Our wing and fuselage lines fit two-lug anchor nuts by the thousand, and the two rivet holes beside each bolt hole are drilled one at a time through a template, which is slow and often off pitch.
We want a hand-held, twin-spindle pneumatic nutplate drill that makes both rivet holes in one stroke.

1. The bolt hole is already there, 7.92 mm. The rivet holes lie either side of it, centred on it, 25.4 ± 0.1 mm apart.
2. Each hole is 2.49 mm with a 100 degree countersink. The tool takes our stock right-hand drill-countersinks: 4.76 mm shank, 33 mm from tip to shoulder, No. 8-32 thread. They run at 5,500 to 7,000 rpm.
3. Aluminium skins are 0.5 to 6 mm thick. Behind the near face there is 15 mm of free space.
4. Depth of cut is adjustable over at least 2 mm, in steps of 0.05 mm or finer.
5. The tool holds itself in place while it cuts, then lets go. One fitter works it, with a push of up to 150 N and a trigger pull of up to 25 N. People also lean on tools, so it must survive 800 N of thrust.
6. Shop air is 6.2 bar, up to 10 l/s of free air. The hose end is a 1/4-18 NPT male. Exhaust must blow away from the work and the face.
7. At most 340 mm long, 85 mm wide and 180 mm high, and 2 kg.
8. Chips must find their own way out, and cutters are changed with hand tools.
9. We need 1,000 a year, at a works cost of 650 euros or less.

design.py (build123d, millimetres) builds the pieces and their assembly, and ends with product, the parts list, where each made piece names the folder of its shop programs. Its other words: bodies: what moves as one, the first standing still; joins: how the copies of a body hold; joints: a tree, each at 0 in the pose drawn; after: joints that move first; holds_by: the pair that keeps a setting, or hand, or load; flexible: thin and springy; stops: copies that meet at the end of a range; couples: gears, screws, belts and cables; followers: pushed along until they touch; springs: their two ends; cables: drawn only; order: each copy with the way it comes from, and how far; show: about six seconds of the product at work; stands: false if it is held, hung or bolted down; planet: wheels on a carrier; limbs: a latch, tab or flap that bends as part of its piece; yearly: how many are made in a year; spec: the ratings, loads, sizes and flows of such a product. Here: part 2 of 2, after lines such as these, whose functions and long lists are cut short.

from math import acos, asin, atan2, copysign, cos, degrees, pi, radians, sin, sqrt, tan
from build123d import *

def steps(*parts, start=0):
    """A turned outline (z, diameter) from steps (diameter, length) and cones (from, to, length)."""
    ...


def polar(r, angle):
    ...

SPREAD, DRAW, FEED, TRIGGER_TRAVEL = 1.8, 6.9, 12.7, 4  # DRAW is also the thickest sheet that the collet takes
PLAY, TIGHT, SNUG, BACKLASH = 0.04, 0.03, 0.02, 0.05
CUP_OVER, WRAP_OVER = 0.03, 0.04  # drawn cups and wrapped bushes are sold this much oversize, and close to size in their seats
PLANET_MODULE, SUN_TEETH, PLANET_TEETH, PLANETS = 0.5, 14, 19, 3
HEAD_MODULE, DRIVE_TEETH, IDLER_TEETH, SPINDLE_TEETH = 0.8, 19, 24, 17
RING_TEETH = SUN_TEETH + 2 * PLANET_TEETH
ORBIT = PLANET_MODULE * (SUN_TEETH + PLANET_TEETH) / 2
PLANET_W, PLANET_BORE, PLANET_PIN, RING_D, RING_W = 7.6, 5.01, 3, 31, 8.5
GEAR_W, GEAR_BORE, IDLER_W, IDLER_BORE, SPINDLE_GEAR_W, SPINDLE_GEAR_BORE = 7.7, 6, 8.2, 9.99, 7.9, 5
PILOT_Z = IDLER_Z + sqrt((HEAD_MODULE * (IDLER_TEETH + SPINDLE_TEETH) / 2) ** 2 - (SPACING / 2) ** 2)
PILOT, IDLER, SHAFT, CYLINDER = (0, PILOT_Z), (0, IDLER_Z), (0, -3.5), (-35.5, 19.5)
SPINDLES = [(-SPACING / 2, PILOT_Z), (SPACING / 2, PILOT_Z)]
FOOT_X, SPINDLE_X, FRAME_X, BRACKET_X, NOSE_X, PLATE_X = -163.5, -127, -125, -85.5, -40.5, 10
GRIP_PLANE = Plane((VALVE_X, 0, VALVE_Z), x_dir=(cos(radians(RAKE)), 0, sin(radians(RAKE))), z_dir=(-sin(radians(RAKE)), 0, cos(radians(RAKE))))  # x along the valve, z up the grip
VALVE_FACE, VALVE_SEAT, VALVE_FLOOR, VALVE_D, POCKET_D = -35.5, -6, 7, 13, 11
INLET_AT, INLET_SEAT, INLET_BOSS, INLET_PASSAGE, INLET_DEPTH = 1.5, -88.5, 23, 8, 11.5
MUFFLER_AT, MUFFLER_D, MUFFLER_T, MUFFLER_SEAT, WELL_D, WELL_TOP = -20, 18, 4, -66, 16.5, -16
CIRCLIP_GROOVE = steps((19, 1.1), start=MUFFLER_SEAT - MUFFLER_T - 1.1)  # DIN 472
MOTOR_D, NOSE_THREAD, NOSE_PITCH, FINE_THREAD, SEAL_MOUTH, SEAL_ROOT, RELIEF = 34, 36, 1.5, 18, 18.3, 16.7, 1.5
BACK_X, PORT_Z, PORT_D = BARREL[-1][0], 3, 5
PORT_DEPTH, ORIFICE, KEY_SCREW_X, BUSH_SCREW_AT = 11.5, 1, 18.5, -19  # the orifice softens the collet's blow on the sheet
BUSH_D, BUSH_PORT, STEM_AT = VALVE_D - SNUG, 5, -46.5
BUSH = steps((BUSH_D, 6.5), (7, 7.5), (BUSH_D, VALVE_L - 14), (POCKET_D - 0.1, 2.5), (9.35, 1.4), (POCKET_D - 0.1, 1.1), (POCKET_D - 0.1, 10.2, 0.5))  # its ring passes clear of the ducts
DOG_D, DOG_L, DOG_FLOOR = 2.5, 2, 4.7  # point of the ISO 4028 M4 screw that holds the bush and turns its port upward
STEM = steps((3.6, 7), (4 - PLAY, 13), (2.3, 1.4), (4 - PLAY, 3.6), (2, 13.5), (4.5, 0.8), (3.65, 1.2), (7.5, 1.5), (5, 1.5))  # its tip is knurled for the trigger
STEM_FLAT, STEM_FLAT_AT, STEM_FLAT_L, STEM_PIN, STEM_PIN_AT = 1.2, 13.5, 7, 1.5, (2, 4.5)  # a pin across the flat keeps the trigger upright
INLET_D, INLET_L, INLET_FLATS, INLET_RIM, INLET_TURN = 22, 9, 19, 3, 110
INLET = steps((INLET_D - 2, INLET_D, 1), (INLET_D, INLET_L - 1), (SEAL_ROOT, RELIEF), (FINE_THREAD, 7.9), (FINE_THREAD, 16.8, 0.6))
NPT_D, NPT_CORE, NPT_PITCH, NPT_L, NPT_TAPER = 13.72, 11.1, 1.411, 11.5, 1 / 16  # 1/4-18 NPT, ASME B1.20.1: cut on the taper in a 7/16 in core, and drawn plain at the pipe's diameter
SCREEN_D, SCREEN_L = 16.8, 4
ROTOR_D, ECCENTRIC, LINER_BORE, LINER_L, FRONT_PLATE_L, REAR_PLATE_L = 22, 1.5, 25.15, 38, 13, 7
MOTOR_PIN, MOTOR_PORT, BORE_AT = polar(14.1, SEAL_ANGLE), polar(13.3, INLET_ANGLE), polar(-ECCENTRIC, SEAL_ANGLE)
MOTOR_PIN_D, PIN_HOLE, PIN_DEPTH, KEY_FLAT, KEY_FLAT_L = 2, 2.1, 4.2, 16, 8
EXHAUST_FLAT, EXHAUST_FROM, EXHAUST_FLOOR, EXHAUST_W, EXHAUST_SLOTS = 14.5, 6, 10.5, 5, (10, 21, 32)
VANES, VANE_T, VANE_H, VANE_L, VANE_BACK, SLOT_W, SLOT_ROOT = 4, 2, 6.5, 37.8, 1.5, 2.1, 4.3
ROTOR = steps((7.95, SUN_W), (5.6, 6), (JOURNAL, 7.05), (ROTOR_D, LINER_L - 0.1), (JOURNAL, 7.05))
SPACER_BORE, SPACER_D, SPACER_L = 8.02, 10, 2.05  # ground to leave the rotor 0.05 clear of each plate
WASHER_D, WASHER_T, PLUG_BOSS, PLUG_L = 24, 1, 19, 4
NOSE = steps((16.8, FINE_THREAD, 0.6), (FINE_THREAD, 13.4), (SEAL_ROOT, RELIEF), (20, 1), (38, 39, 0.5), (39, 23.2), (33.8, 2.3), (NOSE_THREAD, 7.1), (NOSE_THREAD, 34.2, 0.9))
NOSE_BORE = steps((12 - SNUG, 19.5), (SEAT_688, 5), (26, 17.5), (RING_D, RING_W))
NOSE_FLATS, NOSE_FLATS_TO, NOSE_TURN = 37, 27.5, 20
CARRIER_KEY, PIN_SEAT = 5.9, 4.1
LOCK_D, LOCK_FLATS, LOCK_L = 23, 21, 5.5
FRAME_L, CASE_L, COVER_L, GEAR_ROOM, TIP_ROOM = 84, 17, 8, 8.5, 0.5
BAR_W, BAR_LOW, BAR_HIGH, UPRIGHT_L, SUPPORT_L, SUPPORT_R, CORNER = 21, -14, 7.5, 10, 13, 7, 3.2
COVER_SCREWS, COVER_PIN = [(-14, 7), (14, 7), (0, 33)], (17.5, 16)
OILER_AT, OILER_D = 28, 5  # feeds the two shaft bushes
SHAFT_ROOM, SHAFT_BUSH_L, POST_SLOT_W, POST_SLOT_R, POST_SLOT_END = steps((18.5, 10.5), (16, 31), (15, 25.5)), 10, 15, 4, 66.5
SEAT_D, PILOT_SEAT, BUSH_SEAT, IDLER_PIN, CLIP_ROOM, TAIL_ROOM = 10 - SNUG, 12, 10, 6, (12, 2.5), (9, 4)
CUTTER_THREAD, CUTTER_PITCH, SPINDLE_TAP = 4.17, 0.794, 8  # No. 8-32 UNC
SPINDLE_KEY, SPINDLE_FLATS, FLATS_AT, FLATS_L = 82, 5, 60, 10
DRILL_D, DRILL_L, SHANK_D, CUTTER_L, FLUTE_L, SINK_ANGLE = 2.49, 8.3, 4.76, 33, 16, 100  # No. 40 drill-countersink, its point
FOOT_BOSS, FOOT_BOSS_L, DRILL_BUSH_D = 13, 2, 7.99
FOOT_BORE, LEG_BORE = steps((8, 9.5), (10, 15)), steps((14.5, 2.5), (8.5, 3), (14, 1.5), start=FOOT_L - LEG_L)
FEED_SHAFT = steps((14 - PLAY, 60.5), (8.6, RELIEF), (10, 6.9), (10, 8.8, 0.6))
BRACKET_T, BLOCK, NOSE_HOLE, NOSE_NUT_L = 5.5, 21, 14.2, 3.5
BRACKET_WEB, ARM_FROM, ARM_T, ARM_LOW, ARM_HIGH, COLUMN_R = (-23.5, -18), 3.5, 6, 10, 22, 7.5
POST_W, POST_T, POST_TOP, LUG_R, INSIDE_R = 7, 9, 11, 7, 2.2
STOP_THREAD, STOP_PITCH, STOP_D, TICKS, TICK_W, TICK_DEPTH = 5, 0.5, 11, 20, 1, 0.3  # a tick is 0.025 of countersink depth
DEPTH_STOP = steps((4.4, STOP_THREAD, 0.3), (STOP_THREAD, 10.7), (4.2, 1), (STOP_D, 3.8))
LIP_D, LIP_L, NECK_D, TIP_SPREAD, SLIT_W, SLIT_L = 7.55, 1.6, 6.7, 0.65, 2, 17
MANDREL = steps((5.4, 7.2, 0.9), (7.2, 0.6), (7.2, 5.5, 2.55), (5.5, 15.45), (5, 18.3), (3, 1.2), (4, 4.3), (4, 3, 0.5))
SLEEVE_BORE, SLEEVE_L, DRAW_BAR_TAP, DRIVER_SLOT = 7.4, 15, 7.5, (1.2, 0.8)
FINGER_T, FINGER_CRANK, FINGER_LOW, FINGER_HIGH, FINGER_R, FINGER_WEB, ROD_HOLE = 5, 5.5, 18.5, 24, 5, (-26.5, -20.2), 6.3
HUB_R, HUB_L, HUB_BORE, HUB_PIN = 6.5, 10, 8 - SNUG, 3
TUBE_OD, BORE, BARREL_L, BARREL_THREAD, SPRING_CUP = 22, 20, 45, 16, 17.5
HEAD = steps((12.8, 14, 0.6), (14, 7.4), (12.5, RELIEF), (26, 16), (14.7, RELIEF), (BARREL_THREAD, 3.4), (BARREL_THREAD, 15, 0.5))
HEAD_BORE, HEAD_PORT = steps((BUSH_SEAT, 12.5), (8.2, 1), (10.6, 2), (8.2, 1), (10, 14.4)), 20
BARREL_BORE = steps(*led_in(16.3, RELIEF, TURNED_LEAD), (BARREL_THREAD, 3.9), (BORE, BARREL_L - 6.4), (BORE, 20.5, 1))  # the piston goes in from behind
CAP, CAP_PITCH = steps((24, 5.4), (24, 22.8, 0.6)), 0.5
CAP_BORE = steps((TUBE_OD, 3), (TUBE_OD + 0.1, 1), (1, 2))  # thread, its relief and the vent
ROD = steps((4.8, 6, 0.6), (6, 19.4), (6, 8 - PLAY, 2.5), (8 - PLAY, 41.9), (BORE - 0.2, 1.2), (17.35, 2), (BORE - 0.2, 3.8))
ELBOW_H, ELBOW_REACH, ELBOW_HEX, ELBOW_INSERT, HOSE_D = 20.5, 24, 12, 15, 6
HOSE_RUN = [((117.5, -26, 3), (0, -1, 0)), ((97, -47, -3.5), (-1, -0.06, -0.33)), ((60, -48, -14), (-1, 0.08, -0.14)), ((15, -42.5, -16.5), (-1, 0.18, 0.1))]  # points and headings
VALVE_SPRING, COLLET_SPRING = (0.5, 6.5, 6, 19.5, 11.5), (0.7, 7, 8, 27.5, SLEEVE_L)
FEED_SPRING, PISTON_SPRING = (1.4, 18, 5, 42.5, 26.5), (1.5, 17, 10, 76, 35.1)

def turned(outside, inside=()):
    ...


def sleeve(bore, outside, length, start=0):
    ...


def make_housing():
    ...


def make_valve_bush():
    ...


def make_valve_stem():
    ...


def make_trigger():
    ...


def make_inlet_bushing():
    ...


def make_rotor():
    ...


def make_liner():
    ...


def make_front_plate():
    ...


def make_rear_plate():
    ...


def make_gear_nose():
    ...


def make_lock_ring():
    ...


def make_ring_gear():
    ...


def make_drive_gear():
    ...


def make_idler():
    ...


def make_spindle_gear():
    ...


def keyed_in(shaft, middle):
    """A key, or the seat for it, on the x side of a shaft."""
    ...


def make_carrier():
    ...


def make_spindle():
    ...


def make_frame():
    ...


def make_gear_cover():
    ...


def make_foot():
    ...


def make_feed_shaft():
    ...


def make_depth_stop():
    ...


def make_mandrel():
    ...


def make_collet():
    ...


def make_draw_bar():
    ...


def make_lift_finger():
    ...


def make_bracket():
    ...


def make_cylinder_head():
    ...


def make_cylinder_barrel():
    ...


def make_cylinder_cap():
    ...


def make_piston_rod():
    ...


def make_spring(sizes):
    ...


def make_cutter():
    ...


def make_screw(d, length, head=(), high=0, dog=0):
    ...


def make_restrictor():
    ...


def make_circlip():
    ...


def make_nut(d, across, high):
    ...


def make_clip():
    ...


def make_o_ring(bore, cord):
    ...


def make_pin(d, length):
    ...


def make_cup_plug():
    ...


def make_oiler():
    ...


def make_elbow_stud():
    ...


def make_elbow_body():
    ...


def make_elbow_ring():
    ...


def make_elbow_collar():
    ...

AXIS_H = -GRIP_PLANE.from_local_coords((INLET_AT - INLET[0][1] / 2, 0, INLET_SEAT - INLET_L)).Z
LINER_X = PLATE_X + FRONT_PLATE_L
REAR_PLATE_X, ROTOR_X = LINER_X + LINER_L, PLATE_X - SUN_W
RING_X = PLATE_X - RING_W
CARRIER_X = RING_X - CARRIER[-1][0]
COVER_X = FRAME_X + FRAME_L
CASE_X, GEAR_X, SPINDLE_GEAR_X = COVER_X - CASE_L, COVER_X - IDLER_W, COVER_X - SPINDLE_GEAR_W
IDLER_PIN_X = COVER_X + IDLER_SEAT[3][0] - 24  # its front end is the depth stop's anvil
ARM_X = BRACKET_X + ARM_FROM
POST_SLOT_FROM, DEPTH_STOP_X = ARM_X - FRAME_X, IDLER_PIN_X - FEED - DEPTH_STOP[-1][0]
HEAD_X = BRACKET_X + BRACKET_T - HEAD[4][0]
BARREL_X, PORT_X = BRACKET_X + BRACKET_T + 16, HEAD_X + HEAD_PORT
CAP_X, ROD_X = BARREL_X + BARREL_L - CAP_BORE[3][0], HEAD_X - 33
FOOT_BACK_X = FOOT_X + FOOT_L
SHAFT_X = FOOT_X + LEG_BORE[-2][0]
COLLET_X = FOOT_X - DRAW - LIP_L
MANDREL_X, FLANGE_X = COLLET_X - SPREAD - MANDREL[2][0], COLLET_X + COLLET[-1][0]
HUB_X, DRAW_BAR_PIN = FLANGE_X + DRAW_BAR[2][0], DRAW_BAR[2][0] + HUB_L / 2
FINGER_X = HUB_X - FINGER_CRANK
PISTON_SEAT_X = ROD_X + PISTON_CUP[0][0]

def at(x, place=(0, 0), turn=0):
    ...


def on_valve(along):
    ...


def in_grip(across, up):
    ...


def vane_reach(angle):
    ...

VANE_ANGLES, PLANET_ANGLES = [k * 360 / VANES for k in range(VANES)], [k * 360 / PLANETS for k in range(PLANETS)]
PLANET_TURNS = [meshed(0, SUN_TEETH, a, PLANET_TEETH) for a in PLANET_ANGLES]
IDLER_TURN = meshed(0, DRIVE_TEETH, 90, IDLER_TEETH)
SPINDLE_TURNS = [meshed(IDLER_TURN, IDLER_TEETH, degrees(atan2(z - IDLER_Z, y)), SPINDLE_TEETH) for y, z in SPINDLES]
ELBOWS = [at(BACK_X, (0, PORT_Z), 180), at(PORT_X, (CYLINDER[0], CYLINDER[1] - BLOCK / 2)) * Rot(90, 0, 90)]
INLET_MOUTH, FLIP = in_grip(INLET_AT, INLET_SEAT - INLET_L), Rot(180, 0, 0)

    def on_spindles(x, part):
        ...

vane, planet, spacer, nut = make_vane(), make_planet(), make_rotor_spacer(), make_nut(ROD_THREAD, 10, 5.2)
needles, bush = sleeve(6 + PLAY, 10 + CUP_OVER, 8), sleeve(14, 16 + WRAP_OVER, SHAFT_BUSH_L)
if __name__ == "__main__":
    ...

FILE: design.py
    bearings_688 = [NOSE_X + NOSE_BORE[1][0], LINER_X - 7, REAR_PLATE_X + 2]
    assembly = Compound(children=[
        Pos(0, 0, AXIS_H) * make_housing(),  # Housing-1
        on_valve(VALVE_FACE) * make_valve_bush(),  # Valve bush-1
        on_valve(VALVE_FACE + BUSH[8][0] + 0.7) * make_o_ring(9, 1),  # Bush seal-1
        in_grip(BUSH_SCREW_AT, 0) * Pos(0, DOG_FLOOR + 10, 0) * Rot(-90, 0, 0) * make_screw(4, 10, dog=DOG_L),  # Bush screw-1
        on_valve(STEM_AT) * make_valve_stem(),  # Valve stem-1
        on_valve(VALVE_FLOOR - VALVE_SPRING[4]) * make_spring(VALVE_SPRING),  # Valve spring-1
        on_valve(VALVE_FACE + STEM_PIN_AT[1]) * Pos(STEM_PIN_AT[0], 0) * Rot(90, 0, 0) * sleeve(0.9, STEM_PIN, 10, -5),  # Stem pin-1
        on_valve(STEM_AT + STEM[4][0] + 0.7) * make_o_ring(2.2, 1),  # Stem seal-1
        on_valve(VALVE_SEAT - 0.5) * make_o_ring(3.5, 1),  # Valve seal-1
        on_valve(VALVE_FACE - TRIGGER_TRAVEL) * make_trigger(),  # Trigger-1
        INLET_MOUTH * Rot(0, 0, INLET_TURN) * make_inlet_bushing(),  # Inlet bushing-1
        INLET_MOUTH * sleeve(13, SCREEN_D, SCREEN_L, INLET[-1][0]),  # Inlet screen-1
        in_grip(INLET_AT, INLET_SEAT + RELIEF / 2) * make_o_ring(16.5, 1),  # Inlet seal-1
        in_grip(MUFFLER_AT, MUFFLER_SEAT - MUFFLER_T) * turned(steps((MUFFLER_D - PLAY, MUFFLER_T))),  # Muffler-1
        in_grip(MUFFLER_AT, CIRCLIP_GROOVE[0][0] + 0.05) * make_circlip(),  # Muffler circlip-1
        at(BACK_X - 5, (0, PORT_Z)) * make_restrictor(),  # Restrictor-1
        at(ROTOR_X) * make_rotor(),  # Rotor-1
        *[at(ROTOR_X + z) * spacer for z in (ROTOR[6][0] - SPACER_L, ROTOR[7][0])],  # Rotor spacer
        *[at(LINER_X + (LINER_L - VANE_L) / 2, polar(vane_reach(a), a), a) * Plane.ZX.location * vane for a in VANE_ANGLES],  # Vane
        at(LINER_X) * make_liner(),  # Liner-1
        at(PLATE_X) * make_front_plate(),  # Front plate-1
        at(PLATE_X) * sleeve(10, WASHER_D, WASHER_T),  # Planet washer-1
        at(REAR_PLATE_X) * make_rear_plate(),  # Rear plate-1
        at(REAR_PLATE_X + REAR_PLATE_L) * make_cup_plug(),  # Bearing cap-1
        *[at(x - 4, MOTOR_PIN) * sleeve(1.2, MOTOR_PIN_D, 8) for x in (LINER_X, REAR_PLATE_X)],  # Motor pin
        Pos(KEY_SCREW_X, 0, AXIS_H - KEY_FLAT - 8) * FLIP * make_screw(4, 8),  # Key screw-1
        *[at(x) * sleeve(8, 10.6, 5) for x in bearings_688],  # Bearing 688 inner
        *[at(x) * sleeve(11, 16, 5) for x in bearings_688],  # Bearing 688 outer
        at(NOSE_X, turn=NOSE_TURN) * make_gear_nose(),  # Gear nose-1
        at(RING_X, turn=PLANET_TURNS[0] * PLANET_TEETH / RING_TEETH) * make_ring_gear(),  # Ring gear-1
        at(NOSE_X + 0.5) * sleeve(8 + PLAY, 12 + CUP_OVER, 8),  # Carrier needle bearing-1
        at(CARRIER_X) * make_carrier(),  # Carrier-1
        *[at(RING_X - PIN_SEAT, polar(ORBIT, a)) * make_pin(PLANET_PIN, 12) for a in PLANET_ANGLES],  # Planet pin
        *[at(RING_X + 0.7, polar(ORBIT, a)) * sleeve(PLANET_PIN, PLANET_BORE - PLAY, 7) for a in PLANET_ANGLES],  # Needle cage
        *[at(RING_X + 0.4, polar(ORBIT, a), turn) * planet for a, turn in zip(PLANET_ANGLES, PLANET_TURNS)],  # Planet
        at(GEAR_X + 0.1) * make_drive_gear(),  # Drive gear-1
        at(COVER_X + COVER_L) * make_lock_ring(),  # Lock ring-1
        at(FRAME_X) * make_frame(),  # Frame-1
        at(COVER_X) * make_gear_cover(),  # Gear cover-1
        *[at(COVER_X + COVER_L, place) * make_screw(4, 16, [(7.6, 0.5), (7.6, 3.5, 1.7)], 2.2) for place in COVER_SCREWS],  # Cover screw
        at(COVER_X - 6, COVER_PIN) * make_pin(4, 12),  # Cover pin-1
        at(IDLER_PIN_X, IDLER) * make_pin(IDLER_PIN, 24),  # Idler pin-1
        at(GEAR_X - 0.15, IDLER, IDLER_TURN) * make_idler(),  # Idler-1
        *[*on_spindles(FRAME_X + SUPPORT_L - 8, needles), *on_spindles(CASE_X, needles), at(GEAR_X - 0.05, IDLER) * needles],  # Needle bearing
        *on_spindles(FRAME_X, sleeve(5.6, 10.1, 2)),  # Spindle seal
        *on_spindles(SPINDLE_X, make_spindle()),  # Spindle
        *on_spindles(COVER_X - GEAR_ROOM, sleeve(6.1, 11, 0.5)),  # Shim
        *on_spindles(SPINDLE_GEAR_X, make_spindle_gear()),  # Spindle gear
        *[*on_spindles(SPINDLE_X, keyed_in(SPINDLE_GEAR_BORE, SPINDLE_KEY)), at(CARRIER_X) * keyed_in(GEAR_BORE, CARRIER_KEY)],  # Key
        at(GEAR_X - 0.7) * make_clip(),  # Clip-1
        *on_spindles(COVER_X, sleeve(5, 15, 1)),  # Thrust washer
        *on_spindles(COVER_X + 1, sleeve(5.1, 15, 3)),  # Thrust bearing
        *on_spindles(SPINDLE_X - CUTTER_L, make_cutter()),  # Cutter
        at(FOOT_X) * make_foot(),  # Foot-1
        *[at(FOOT_BACK_X - 8, place) * sleeve(4.9, DRILL_BUSH_D + TIGHT, 8) for place in SPINDLES],  # Drill bush
        at(FOOT_X + LEG_BORE[1][0], SHAFT) * FLIP * make_screw(8, 16, [(14, 1), (14, 6.5, 3.4)], 4.4),  # Foot screw-1
        at(SHAFT_X, SHAFT) * make_feed_shaft(),  # Feed shaft-1
        *[at(FRAME_X + z, SHAFT) * bush for z in (SHAFT_ROOM[1][0], SHAFT_ROOM[3][0] - SHAFT_BUSH_L)],  # Shaft bush
        at(FOOT_BACK_X, SHAFT) * make_spring(FEED_SPRING),  # Feed spring-1
        at(FRAME_X + OILER_AT, (0, BAR_HIGH)) * Rot(-90, 0, 0) * make_oiler(),  # Oiler-1
        at(BRACKET_X) * make_bracket(),  # Bracket-1
        at(DEPTH_STOP_X, IDLER) * make_depth_stop(),  # Depth stop-1
        at(ARM_X - 2.5, IDLER) * make_nut(STOP_THREAD, 8, 2.5),  # Stop nut-1
        at(COLLET_X, PILOT) * make_collet(),  # Collet-1
        at(MANDREL_X, PILOT) * make_mandrel(),  # Mandrel-1
        at(FLANGE_X, PILOT) * make_spring(COLLET_SPRING),  # Collet spring-1
        at(FLANGE_X, PILOT) * make_draw_bar(),  # Draw bar-1
        at(FRAME_X, PILOT) * sleeve(10, PILOT_SEAT + WRAP_OVER, 10),  # Pilot bush-1
        at(ARM_X, PILOT) * sleeve(8, BUSH_SEAT + WRAP_OVER, ARM_T),  # Tail bush-1
        at(HEAD_X + HEAD_BORE[1][0] - 8, CYLINDER) * sleeve(8, BUSH_SEAT + WRAP_OVER, 8),  # Rod bush-1
        at(FINGER_X) * make_lift_finger(),  # Lift finger-1
        at(FLANGE_X + DRAW_BAR_PIN, PILOT) * Rot(90, 0, 0) * sleeve(1.8, HUB_PIN, 12, -6),  # Finger pin-1
        *[at(x, CYLINDER, 30) * nut for x in (FINGER_X - 5.2, FINGER_X + FINGER_T)],  # Nut
        at(HEAD_X, CYLINDER) * make_cylinder_head(),  # Cylinder head-1
        at(BRACKET_X - NOSE_NUT_L, CYLINDER, 30) * make_nut(14, 17, NOSE_NUT_L),  # Nose nut-1
        at(BARREL_X + RELIEF / 2, CYLINDER) * make_o_ring(14.5, 1),  # Barrel seal-1
        at(BARREL_X, CYLINDER) * make_cylinder_barrel(),  # Cylinder barrel-1
        at(CAP_X, CYLINDER) * make_cylinder_cap(),  # Cylinder cap-1
        at(ROD_X, CYLINDER) * make_piston_rod(),  # Piston rod-1
        at(PISTON_SEAT_X, CYLINDER) * make_spring(PISTON_SPRING),  # Piston spring-1
        at(HEAD_X + HEAD_BORE[3][0] + 1, CYLINDER) * make_o_ring(8, 1.5),  # Rod seal-1
        at(ROD_X + ROD[7][0] + 1, CYLINDER) * make_o_ring(17, 1.5),  # Piston seal-1
        *[place * make_elbow_stud() for place in ELBOWS],  # Elbow stud
        *[place * make_elbow_body() for place in ELBOWS],  # Elbow body
        *[place * make_elbow_ring() for place in ELBOWS],  # Elbow ring
        *[place * make_elbow_collar() for place in ELBOWS],  # Elbow collar
    ])


def made(name, material, finish, *threads, **more):
    return {name: {"folder": name.lower().replace(" ", "_"), "material": material, "finish": finish, **({"threads": list(threads)} if threads else {}), **more}}


def thread(male, d, pitch, start, end, place=(0, 0)):
    return {"male": male, "d": d, "pitch": pitch, "from": [*place, start], "to": [*place, end]}


def thread_between(d, pitch, start, end):
    return {"male": False, "d": d, "pitch": pitch, "from": list(start), "to": list(end)}


def copies(name, *numbers):
    return [f"{name}-{n}" for n in numbers]


def ones(*names):
    return [f"{name}-1" for name in names]


def spot(x, place=(0, 0)):
    return list(at(x, place).position)


def put(names, way=None, travel=60, **more):
    return {"put": [names] if isinstance(names, str) else names, **({"from": list(way), "travel": travel} if way else {}), **more}


def group(name, *parts):
    return {"group": name, "steps": list(parts)}


ALLOY, CASE, FREE, STAINLESS, ALUMINIUM, BRASS = "alloy steel 42CrMo4", "case-hardening steel 16MnCr5", "free-cutting steel 11SMnPb30", "stainless steel 303", "aluminium 6061-T6", "brass C360"
BLACK, BRIGHT, DARK = "blackened steel", "bright steel", "#303034 anodised"
AHEAD, BEHIND, ABOVE, BELOW = (-1, 0, 0), (1, 0, 0), (0, 0, 1), (0, 0, -1)
VALVE_IN, VALVE_OUT, HEEL = tuple(GRIP_PLANE.x_dir), tuple(-GRIP_PLANE.x_dir), tuple(-GRIP_PLANE.z_dir)
ELBOW = "push-in elbow M5, 6 mm tube, long body with mounting eye, 10 bar"
CARRIER_RATIO = SUN_TEETH / (SUN_TEETH + RING_TEETH)
FINGER_TURN = degrees(TIP_SPREAD / SLIT_L)
BAR = 6.2
PULL = round(BAR / 10 * pi / 4 * (BORE ** 2 - 8 ** 2))
SOCKETS = [list((place * Pos(ELBOW_REACH - ELBOW_INSERT + 1, 0, ELBOW_H)).position) for place in ELBOWS]
QUARTERS = [(1, 1), (-1, 1), (-1, -1), (1, -1)]

product = {
    "name": "Twin-spindle pneumatic nutplate drill",
    "yearly": 1000,
    "stands": False,
    "spec": {
        "size": [301, 71, 157.5], "grams": 1800, "watts": 330,  # the air tube adds 4 to the width
        "mates": [["Inlet bushing-1", "1/4 NPT", list(INLET_MOUTH.position), list(HEEL)]],
        "work": [
            {"drive": "trigger", "by": "finger", "out": "trigger", "travel": TRIGGER_TRAVEL},
            {"drive": "motor", "by": "fluid", "out": "spindle 1", "newtons": 1000, "rated": 500},
            {"drive": "draw", "by": "fluid", "out": "draw", "travel": DRAW, "newtons": 60, "rated": PULL},  # PULL less return spring and seals
            {"drive": "feed", "by": "arm", "out": "feed", "travel": FEED, "newtons": 100},
        ],
        "loads": [
            *[{"in": copy, "bar": BAR} for copy in ones("Housing", "Cylinder barrel")],
            *[{"on": f"Cutter-{n}", "newtons": 445, "way": BEHIND, "at": spot(SPINDLE_X - CUTTER_L, place)} for n, place in enumerate(SPINDLES, 1)],
            {"on": "Foot-1", "newtons": 890, "way": BEHIND, "at": spot(FOOT_X, PILOT)},
            {"joint": "spindle 1", "newton_metres": 1},
        ],
        "flows": [{"of": "air", "bar": BAR, "in": list((INLET_MOUTH * Pos(0, 0, 3)).position), "out": list(outlet), "open": {"trigger": TRIGGER_TRAVEL}, "shut": {"trigger": 0}, "bore": bore}
                  for outlet, bore in ((spot(REAR_PLATE_X + REAR_PLATE_L + 6), 4), (SOCKETS[0], ORIFICE))]
        + [{"of": "air", "bar": BAR, "in": SOCKETS[1], "out": spot(PORT_X, (CYLINDER[0], CYLINDER[1] - 5.5)), "bore": ORIFICE}]  # the air tube joins the two sockets
        + [{"of": "air", "bar": 1, "in": spot(LINER_X + EXHAUST_SLOTS[-1], (0, -EXHAUST_FLAT)), "out": list(in_grip(MUFFLER_AT, MUFFLER_SEAT + 3).position), "bore": 5}],
    },
    "pieces": {
        **made("Housing", "aluminium A356", "#35353a paint", thread_between(NOSE_THREAD, NOSE_PITCH, (0, 0, 0), (11.5, 0, 0)), thread_between(FINE_THREAD, 1, *[GRIP_PLANE.from_local_coords((INLET_AT, 0, INLET_SEAT + z)) for z in (RELIEF, INLET_DEPTH)])),
        **made("Valve bush", BRASS, "brass"),
        **made("Valve stem", STAINLESS, "stainless steel"),
        **made("Trigger", "acetal (POM)", "black plastic"),
        **made("Inlet bushing", FREE, BLACK, thread(True, FINE_THREAD, 1, INLET_L + RELIEF, INLET[-1][0]), thread(False, NPT_D, NPT_PITCH, 0, NPT_L)),
        **made("Rotor", CASE, BRIGHT),
        **made("Rotor spacer", ALLOY, BRIGHT),
        **made("Vane", "phenolic laminate", "brown plastic"),
        **made("Liner", ALLOY, BRIGHT),
        **made("Front plate", CASE, BRIGHT),
        **made("Rear plate", CASE, BRIGHT),
        **made("Gear nose", ALLOY, BLACK, thread(True, FINE_THREAD, 1, 0, 14), thread(True, NOSE_THREAD, NOSE_PITCH, NOSE[11][0], NOSE[-1][0])),
        **made("Ring gear", ALLOY, BRIGHT),
        **made("Carrier", CASE, BRIGHT),
        **made("Planet", CASE, BRIGHT),
        **made("Drive gear", CASE, BRIGHT),
        **made("Idler", CASE, BRIGHT),
        **made("Spindle gear", CASE, BRIGHT),
        **made("Spindle", CASE, BRIGHT),
        **made("Lock ring", FREE, BLACK, thread(False, FINE_THREAD, 1, 0, LOCK_L)),
        **made("Frame", ALUMINIUM, DARK),
        **made("Gear cover", ALUMINIUM, DARK, thread(False, FINE_THREAD, 1, 0, COVER_L)),
        **made("Foot", ALLOY, BLACK),
        **made("Feed shaft", ALLOY, BLACK, thread(True, 10, 1, FEED_SHAFT[3][0], FEED_SHAFT[-1][0])),
        **made("Collet", ALLOY, "copper"),
        **made("Mandrel", ALLOY, "copper", thread(True, 4, 0.7, MANDREL[-3][0], MANDREL[-1][0])),
        **made("Draw bar", ALLOY, BLACK, thread(False, 4, 0.7, SLEEVE_L, SLEEVE_L + DRAW_BAR_TAP)),
        **made("Lift finger", FREE, BLACK),
        **made("Bracket", FREE, BLACK, thread(False, 10, 1, ARM_FROM, ARM_FROM + POST_T, SHAFT), thread(False, STOP_THREAD, STOP_PITCH, ARM_FROM, ARM_FROM + ARM_T, IDLER)),
        **made("Depth stop", ALLOY, BLACK, thread(True, STOP_THREAD, STOP_PITCH, 0, DEPTH_STOP[2][0])),
        **made("Cylinder head", ALUMINIUM, "aluminium", thread(True, 14, 1, 0, HEAD[2][0]), thread(True, BARREL_THREAD, 1, HEAD[8][0], HEAD[-1][0])),
        **made("Cylinder barrel", BRASS, "nickel", thread(False, BARREL_THREAD, 1, RELIEF, BARREL_BORE[4][0]), thread(True, TUBE_OD, CAP_PITCH, BARREL_L - 5, BARREL_L)),
        **made("Cylinder cap", ALUMINIUM, "aluminium", thread(False, TUBE_OD, CAP_PITCH, 0, CAP_BORE[1][0])),
        **made("Piston rod", ALLOY, "chrome"),
        **made("Valve spring", "stainless steel 304", "stainless steel"),
        **made("Feed spring", "spring steel", BRIGHT),
        **made("Collet spring", "spring steel", BRIGHT),
        **made("Piston spring", "spring steel", BRIGHT),
        **{f"Bearing 688 {ring}": {"bought": "BEARING 688"} for ring in ("inner", "outer")},
        **{f"Thrust {part}": {"bought": "needle thrust bearing AXK 0515 with two washers AS 0515, 5 x 15 x 4", "finish": BRIGHT, "grams": grams} for part, grams in (("washer", 1.2), ("bearing", 2))},
        "Planet washer": {"bought": "hardened thrust washer AS 1024, 10 x 24 x 1", "material": "hardened steel", "finish": BRIGHT, "grams": 2.9},
        "Shim": {"bought": "shim washer 6 x 11 x 0.5, hardened", "material": "hardened steel", "finish": BRIGHT, "grams": 0.3},
        "Oiler": {"bought": "drive-in ball oiler 5, with rim", "material": "steel", "finish": BLACK, "grams": 0.6},
        "Bearing cap": {"bought": "cup plug 16 x 4, steel", "material": "steel", "finish": "zinc steel", "grams": 2},
        "Spindle seal": {"bought": "sealing ring G 6 x 10 x 2 for drawn cups, NBR lip", "material": "rubber NBR", "finish": "black rubber", "grams": 0.2},
        "Inlet screen": {"bought": "framed strainer 16.8 x 4, brass rim with 100 mesh gauze", "material": "brass", "finish": "brass", "grams": 3},
        "Needle bearing": {"bought": "needle roller bearing 6 x 10 x 8, drawn cup", "finish": BRIGHT, "grams": 2.1},
        "Carrier needle bearing": {"bought": "needle roller bearing 8 x 12 x 8, drawn cup", "finish": BRIGHT, "grams": 2.7},
        "Needle cage": {"bought": "needle roller and cage bearing K3x5x7", "finish": BRIGHT, "grams": 0.3},
        **{f"{name} bush": {"bought": f"wrapped composite bush {size}", "material": "steel, bronze and PTFE", "finish": "bronze", "grams": grams}
           for name, size, grams in (("Shaft", "14 x 16 x 10", 3.4), ("Pilot", "10 x 12 x 10", 2.5), ("Tail", "8 x 10 x 6", 1.2), ("Rod", "8 x 10 x 8", 1.6))},
        "Drill bush": {"bought": "drill bush DIN 179 A 4.9 x 8 x 8, hardened", "material": "hardened steel", "finish": BLACK, "grams": 2},
        "Cutter": {"bought": "nutplate drill-countersink No. 40, 100 degrees, 0.187 in shank, No. 8-32", "material": "high-speed steel M2", "finish": BRIGHT, "grams": 4.5, "threads": [thread(True, CUTTER_THREAD, CUTTER_PITCH, CUTTER_L, CUTTER_L + 6.5)]},
        "Muffler": {"bought": "porous sintered bronze silencer disc 18 x 4", "material": "sintered bronze", "finish": "bronze", "grams": 5},
        "Muffler circlip": {"bought": "bore circlip DIN 472 18 x 1, groove 19 x 1.1", "material": "spring steel", "finish": BLACK, "grams": 0.9, "flexible": True},
        "Restrictor": {"bought": "orifice set screw M5 x 5, hole 1, with locking patch", "material": "brass", "finish": "brass", "grams": 0.7, "threads": [thread(True, PORT_D, 0.8, 0, -5)]},
        "Bush screw": {"bought": "dog point set screw ISO 4028 M4 x 10, 45H, with locking patch", "material": "hardened steel", "finish": BLACK, "grams": 0.7, "threads": [thread(True, 4, 0.7, 0, DOG_L - 10)]},
        "Key": {"bought": "parallel key DIN6885 A 2 x 2 x 6, steel C45", "finish": BRIGHT, "grams": 0.2},
        "Nose nut": {"bought": "thin panel nut M14x1, hexagon 17, 3.5 thick, brass", "material": "brass", "finish": "nickel", "grams": 2, "threads": [thread(False, 14, 1, 0, NOSE_NUT_L)]},
        "Elbow stud": {"bought": ELBOW, "material": "brass", "finish": "brass", "grams": 7, "threads": [thread(True, PORT_D, 0.8, 0, -4)]},
        "Elbow body": {"bought": ELBOW, "material": "pbt", "finish": "black plastic", "grams": 4},
        "Elbow ring": {"bought": ELBOW, "material": "brass", "finish": "nickel", "grams": 1.5},
        "Elbow collar": {"bought": ELBOW, "material": "pom", "finish": "#3030d8 plastic", "grams": 0.5},
        **{name: {"bought": f"ORING {size}", "material": "rubber NBR"} for name, size in {"Stem seal": "2.2x1", "Valve seal": "3.5x1", "Bush seal": "9x1", "Inlet seal": "16.5x1", "Barrel seal": "14.5x1", "Rod seal": "8x1.5", "Piston seal": "17x1.5"}.items()},
        **{name: {"bought": size} for name, size in {"Cover pin": "ISO2338 4x12", "Clip": "DIN6799 4", "Nut": "ISO4032 M6", "Stop nut": "ISO4035 M5x0.5"}.items()},
        **{name: {"bought": size, "finish": BLACK} for name, size in {"Key screw": "ISO4026 M4x8", "Cover screw": "ISO7380 M4x16", "Foot screw": "ISO7380 M8x16"}.items()},
        **{f"{name} pin": {"bought": f"spring pin ISO 8752 {size}", "material": "spring steel", "finish": BLACK, "grams": grams} for name, size, grams in (("Motor", "2 x 8", 0.1), ("Stem", "1.5 x 10", 0.1), ("Finger", "3 x 12", 0.4))},
        "Planet pin": {"bought": "hardened dowel pin 3 h6 x 12, steel", "material": "hardened steel", "finish": BRIGHT, "grams": 0.7},
        "Idler pin": {"bought": "hardened dowel pin 6 h6 x 24, steel", "material": "hardened steel", "finish": BRIGHT, "grams": 5.3},
    },
    "bodies": {
        "frame": ["Housing-1"],
        "trigger": ones("Trigger", "Valve stem", "Stem seal", "Valve seal"),
        "rotor": ["Rotor-1", *copies("Rotor spacer", 1, 2), *copies("Bearing 688 inner", 2, 3)],
        **{f"vane {n}": [f"Vane-{n}"] for n in range(1, VANES + 1)},
        "carrier": [*ones("Carrier", "Drive gear", "Bearing 688 inner"), "Key-3", "Clip-1", *copies("Planet pin", 1, 2, 3), *copies("Needle cage", 1, 2, 3)],
        **{f"planet {n}": [f"Planet-{n}"] for n in range(1, PLANETS + 1)},
        "idler": ["Idler-1", "Needle bearing-5"],
        **{f"spindle {n}": [f"{name}-{n}" for name in ("Spindle", "Spindle gear", "Key", "Thrust washer", "Cutter")] for n in (1, 2)},
        "foot": [*ones("Foot", "Foot screw", "Feed shaft", "Bracket", "Tail bush", "Depth stop", "Stop nut", "Cylinder head", "Nose nut", "Rod bush", "Rod seal", "Barrel seal", "Cylinder barrel", "Cylinder cap"),
                 *copies("Drill bush", 1, 2), *[f"Elbow {part}-2" for part in ("stud", "body", "ring", "collar")]],
        "collet": ["Collet-1"],
        "puller": [*ones("Mandrel", "Draw bar", "Lift finger", "Finger pin", "Piston rod", "Piston seal"), *copies("Nut", 1, 2)],
    },
    "joins": [[piece, host, "press"] for host, pieces in {
        "Valve bush-1": ["Stem pin-1"],
        "Valve stem-1": ["Trigger-1"],
        "Rotor-1": copies("Bearing 688 inner", 2, 3),
        "Liner-1": copies("Motor pin", 1, 2),
        "Rear plate-1": ["Bearing cap-1"],
        "Gear nose-1": ones("Ring gear", "Bearing 688 outer", "Carrier needle bearing"),
        "Carrier-1": ["Bearing 688 inner-1", *copies("Planet pin", 1, 2, 3)],
        "Idler-1": ["Needle bearing-5"],
        "Frame-1": [*ones("Idler pin", "Cover pin", "Pilot bush", "Oiler"), *copies("Needle bearing", 1, 2, 3, 4), *copies("Spindle seal", 1, 2), *copies("Shaft bush", 1, 2)],
        **{f"Spindle-{n}": [f"Spindle gear-{n}"] for n in (1, 2)},
        "Foot-1": copies("Drill bush", 1, 2),
        "Bracket-1": ["Tail bush-1"],
        "Lift finger-1": ["Finger pin-1"],
        "Draw bar-1": ["Finger pin-1"],
        "Cylinder head-1": ["Rod bush-1"],
        **{f"Elbow body-{n}": [f"Elbow ring-{n}"] for n in (1, 2)},
    }.items() for piece in pieces]
    + [[*ones(*pair), "glue"] for pair in (("Key screw", "Housing"), ("Mandrel", "Draw bar"), ("Feed shaft", "Bracket"))],  # a threadlocker that a tool undoes
    "joints": [
        {"name": "trigger", "type": "slide", "on": "frame", "moves": "trigger", "at": list(on_valve(VALVE_FACE).position), "axis": VALVE_IN, "range": [0, TRIGGER_TRAVEL]},
        {"name": "motor", "type": "hinge", "on": "frame", "moves": "rotor", "at": spot(LINER_X), "axis": AHEAD},
        *[{"name": f"vane {n}", "type": "slide", "on": "rotor", "moves": f"vane {n}", "at": spot(LINER_X + LINER_L / 2, polar(ROTOR_D / 2, a)), "axis": [0, *polar(1, a)], "range": [SLOT_ROOT + VANE_H - vane_reach(a), LINER_BORE / 2 + ECCENTRIC - vane_reach(a)], "holds_by": "load"} for n, a in enumerate(VANE_ANGLES, 1)],
        {"name": "carrier", "type": "hinge", "on": "frame", "moves": "carrier", "at": spot(NOSE_X), "axis": AHEAD},
        *[{"name": f"planet {n}", "type": "hinge", "on": "carrier", "moves": f"planet {n}", "at": spot(RING_X, polar(ORBIT, a)), "axis": AHEAD} for n, a in enumerate(PLANET_ANGLES, 1)],
        {"name": "idler", "type": "hinge", "on": "frame", "moves": "idler", "at": spot(GEAR_X, IDLER), "axis": AHEAD},
        *[{"name": f"spindle {n}", "type": "hinge", "on": "frame", "moves": f"spindle {n}", "at": spot(GEAR_X, place), "axis": AHEAD} for n, place in enumerate(SPINDLES, 1)],
        {"name": "feed", "type": "slide", "on": "frame", "moves": "foot", "at": spot(FRAME_X, SHAFT), "axis": BEHIND, "range": [0, FEED]},
        {"name": "draw", "type": "slide", "on": "foot", "moves": "collet", "at": spot(FLANGE_X, PILOT), "axis": BEHIND, "range": [0, DRAW], "after": {"spread": SPREAD}},
        {"name": "spread", "type": "slide", "on": "collet", "moves": "puller", "at": spot(FLANGE_X, PILOT), "axis": BEHIND, "range": [0, SPREAD]},
    ],
    "limbs": [{"name": f"finger {n}", "of": "Collet-1", "box": [[min(0, 5 * u), min(0, 5 * v), -1], [max(0, 5 * u), max(0, 5 * v), SLIT_L - 0.1]], "at": spot(COLLET_X + SLIT_L, (2.15 * u, PILOT_Z + 2.15 * v)), "axis": [0, v, -u], "range": [0, 1.3 * FINGER_TURN]} for n, (u, v) in enumerate(QUARTERS, 1)],
    "stops": [{"joint": joint, "at": value, "between": ones(*pair)} for joint, value, *pair in (
        ("trigger", 0, "Valve stem", "Valve bush"), ("trigger", TRIGGER_TRAVEL, "Trigger", "Valve bush"),
        ("feed", 0, "Bracket", "Frame"), ("feed", FEED, "Depth stop", "Idler pin"),
        ("draw", 0, "Collet", "Foot"), ("spread", 0, "Draw bar", "Collet"), ("spread", SPREAD, "Mandrel", "Collet"))]
    + [{"joint": "draw", "at": DRAW, "between": ["finger 1", "Foot-1"]}],  # with no sheet, the spread lips land on the foot
    "couples": [
        {"follows": "carrier", "drive": "motor", "ratio": CARRIER_RATIO, "between": ["Planet-1", "Rotor-1"], "planet": True},
        *[{"follows": f"planet {n}", "drive": "carrier", "ratio": -RING_TEETH / PLANET_TEETH, "between": [f"Planet-{n}", "Ring gear-1"], "planet": True} for n in range(1, PLANETS + 1)],
        {"follows": "idler", "drive": "carrier", "ratio": -DRIVE_TEETH / IDLER_TEETH, "between": ["Idler-1", "Drive gear-1"]},
        *[{"follows": f"spindle {n}", "drive": "idler", "ratio": -IDLER_TEETH / SPINDLE_TEETH, "between": [f"Spindle gear-{n}", "Idler-1"]} for n in (1, 2)],
    ],
    "followers": [  # air under the vanes and their speed throw them out, with no springs
        *[{"joint": f"vane {n}", "between": [f"Vane-{n}", "Liner-1"], "toward": 1} for n in range(1, VANES + 1)],
        *[{"joint": f"finger {n}", "between": [f"finger {n}", "Mandrel-1"], "toward": -1} for n in range(1, 5)],
    ],
    "springs": [
        {"copy": "Valve spring-1", "from": ["trigger", list(on_valve(VALVE_FLOOR - VALVE_SPRING[4]).position)], "to": ["frame", list(on_valve(VALVE_FLOOR).position)]},
        {"copy": "Feed spring-1", "from": ["foot", spot(FOOT_BACK_X, SHAFT)], "to": ["frame", spot(FOOT_BACK_X + FEED_SPRING[4], SHAFT)]},
        {"copy": "Collet spring-1", "from": ["collet", spot(FLANGE_X, PILOT)], "to": ["puller", spot(FLANGE_X + SLEEVE_L, PILOT)]},
        {"copy": "Piston spring-1", "from": ["puller", spot(PISTON_SEAT_X, CYLINDER)], "to": ["foot", spot(PISTON_SEAT_X + PISTON_SPRING[4], CYLINDER)]},
    ],
    "cables": [  # polyurethane air tube 6 x 4, 10 bar; its bow gives as the cylinder comes back with the foot
        {"d": HOSE_D, "finish": "black rubber", "through": [["frame", SOCKETS[0], [0, -1, 0]], *[["frame", spot(x, place), list(way)] for (x, *place), way in HOSE_RUN], ["foot", SOCKETS[1], list(AHEAD)]]},
    ],
    "order": [
        put("Housing-1"),
        group("stem", put("Valve stem-1"), put("Stem seal-1", VALVE_OUT), put("Valve seal-1", VALVE_OUT), put("Valve spring-1", VALVE_IN)),
        group("valve", put("Valve bush-1"), put("Bush seal-1", VALVE_IN), put("@stem", VALVE_IN), put("Stem pin-1", GRIP_PLANE.z_dir), put("Trigger-1", VALVE_OUT)),
        put("@valve", VALVE_OUT, 50), put("Bush screw-1", (0, 1, 0)),
        group("inlet", put("Inlet bushing-1"), put("Inlet seal-1", GRIP_PLANE.z_dir)),
        put("Muffler-1", HEEL), put("Muffler circlip-1", HEEL), put("Inlet screen-1", HEEL), put("@inlet", HEEL), put("Restrictor-1", BEHIND),
        group("rear plate", put("Rear plate-1"), put(["Bearing 688 inner-3", "Bearing 688 outer-3"], BEHIND)),
        group("front plate", put("Front plate-1"), put(["Bearing 688 inner-2", "Bearing 688 outer-2"], AHEAD)),
        group("liner", put("Liner-1"), put("Motor pin-1", AHEAD), put("Motor pin-2", BEHIND)),
        group("motor", put("Rotor-1"), put("Rotor spacer-2", BEHIND), put("@rear plate", BEHIND), put("@liner", AHEAD), put(copies("Vane", 1, 2, 3, 4), AHEAD), put("Rotor spacer-1", AHEAD),
              put("@front plate", AHEAD), put("Bearing cap-1", BEHIND), put("Planet washer-1", AHEAD)),
        put("@motor", AHEAD, 80), put("Key screw-1", BELOW),
        group("carrier", put("Carrier-1"), put(copies("Planet pin", 1, 2, 3), BEHIND), put(copies("Needle cage", 1, 2, 3), BEHIND), put(copies("Planet", 1, 2, 3), BEHIND)),
        group("nose", put("Gear nose-1"), put(["Bearing 688 inner-1", "Bearing 688 outer-1"], BEHIND), put("Ring gear-1", BEHIND), put("@carrier", BEHIND, 70), put("Carrier needle bearing-1", AHEAD),
              put("Key-3", (0, 1, 0)), put("Drive gear-1", AHEAD), put("Clip-1", (0, -1, 0)), put("Lock ring-1", AHEAD)),
        put("@nose", AHEAD),
        *[group(f"spindle {n}", put(f"Spindle-{n}"), put(f"Key-{n}", (0, *polar(1, turn))), put(f"Spindle gear-{n}", BEHIND), put([f"Thrust washer-{n}", f"Thrust bearing-{n}"], BEHIND), put(f"Shim-{n}", AHEAD, 90)) for n, turn in enumerate(SPINDLE_TURNS, 1)],
        group("idler", put("Idler-1"), put("Needle bearing-5", BEHIND)),
        group("piston", put("Piston rod-1"), put("Piston seal-1", BEHIND)),
        group("cylinder", put("Cylinder head-1"), put("Rod seal-1", BEHIND), put("Rod bush-1", AHEAD), put("Barrel seal-1", BEHIND), put("Cylinder barrel-1", BEHIND), put("@piston", BEHIND, 110),
              put("Piston spring-1", BEHIND), put("Cylinder cap-1", BEHIND), put("Nut-2", AHEAD)),
        group("bracket", put("Bracket-1"), put(["Tail bush-1", "Depth stop-1"], BEHIND), put("Stop nut-1", AHEAD)),
        group("head", put("Frame-1"), put([*copies("Needle bearing", 1, 2), "Pilot bush-1", "Shaft bush-2"], AHEAD), put([*copies("Spindle seal", 1, 2), "Shaft bush-1"], AHEAD), put("Oiler-1", ABOVE),
              put([*copies("Needle bearing", 3, 4), "Idler pin-1", "Cover pin-1"], BEHIND), put("@bracket", path=[[5, 0, 0], [0, 0, 60]]), put("Feed shaft-1", AHEAD, 80),
              put("Lift finger-1", ABOVE), put("Draw bar-1", AHEAD, 80), put("Finger pin-1", ABOVE),
              put("@idler", BEHIND), put("@spindle 1", BEHIND, 100), put("@spindle 2", BEHIND, 100), put("Gear cover-1", BEHIND), put(copies("Cover screw", 1, 2, 3), BEHIND),
              put("Nose nut-1", (0, -1, 0)), put("@cylinder", BEHIND, 110), put("Nut-1", AHEAD)),
        put("@head", AHEAD), put([*copies("Cutter", 1, 2), "Feed spring-1", "Collet spring-1"], AHEAD),
        group("foot", put("Foot-1"), put([*copies("Drill bush", 1, 2), "Collet-1"], BEHIND)),
        put("@foot", AHEAD), put(["Foot screw-1", "Mandrel-1"], AHEAD),
        *[put([f"Elbow {part}-{n}" for part in ("stud", "body", "ring", "collar")], way, 30) for n, way in ((1, BEHIND), (2, BELOW))],
    ],
    "show": [
        {"move": {"trigger": TRIGGER_TRAVEL}, "seconds": 0.5},
        {"move": {"spread": SPREAD, "motor": 720}, "seconds": 0.5, "steady": True},
        {"move": {"draw": DRAW, "motor": 1800}, "seconds": 0.8, "steady": True},
        {"move": {"feed": FEED, "motor": 5400}, "seconds": 2.4, "steady": True},
        {"move": {"feed": 0, "motor": 6480}, "seconds": 0.8, "steady": True},
        {"move": {"trigger": 0}, "seconds": 0.4},
        {"move": {"draw": 0, "spread": 0}, "seconds": 0.6},
    ],
}
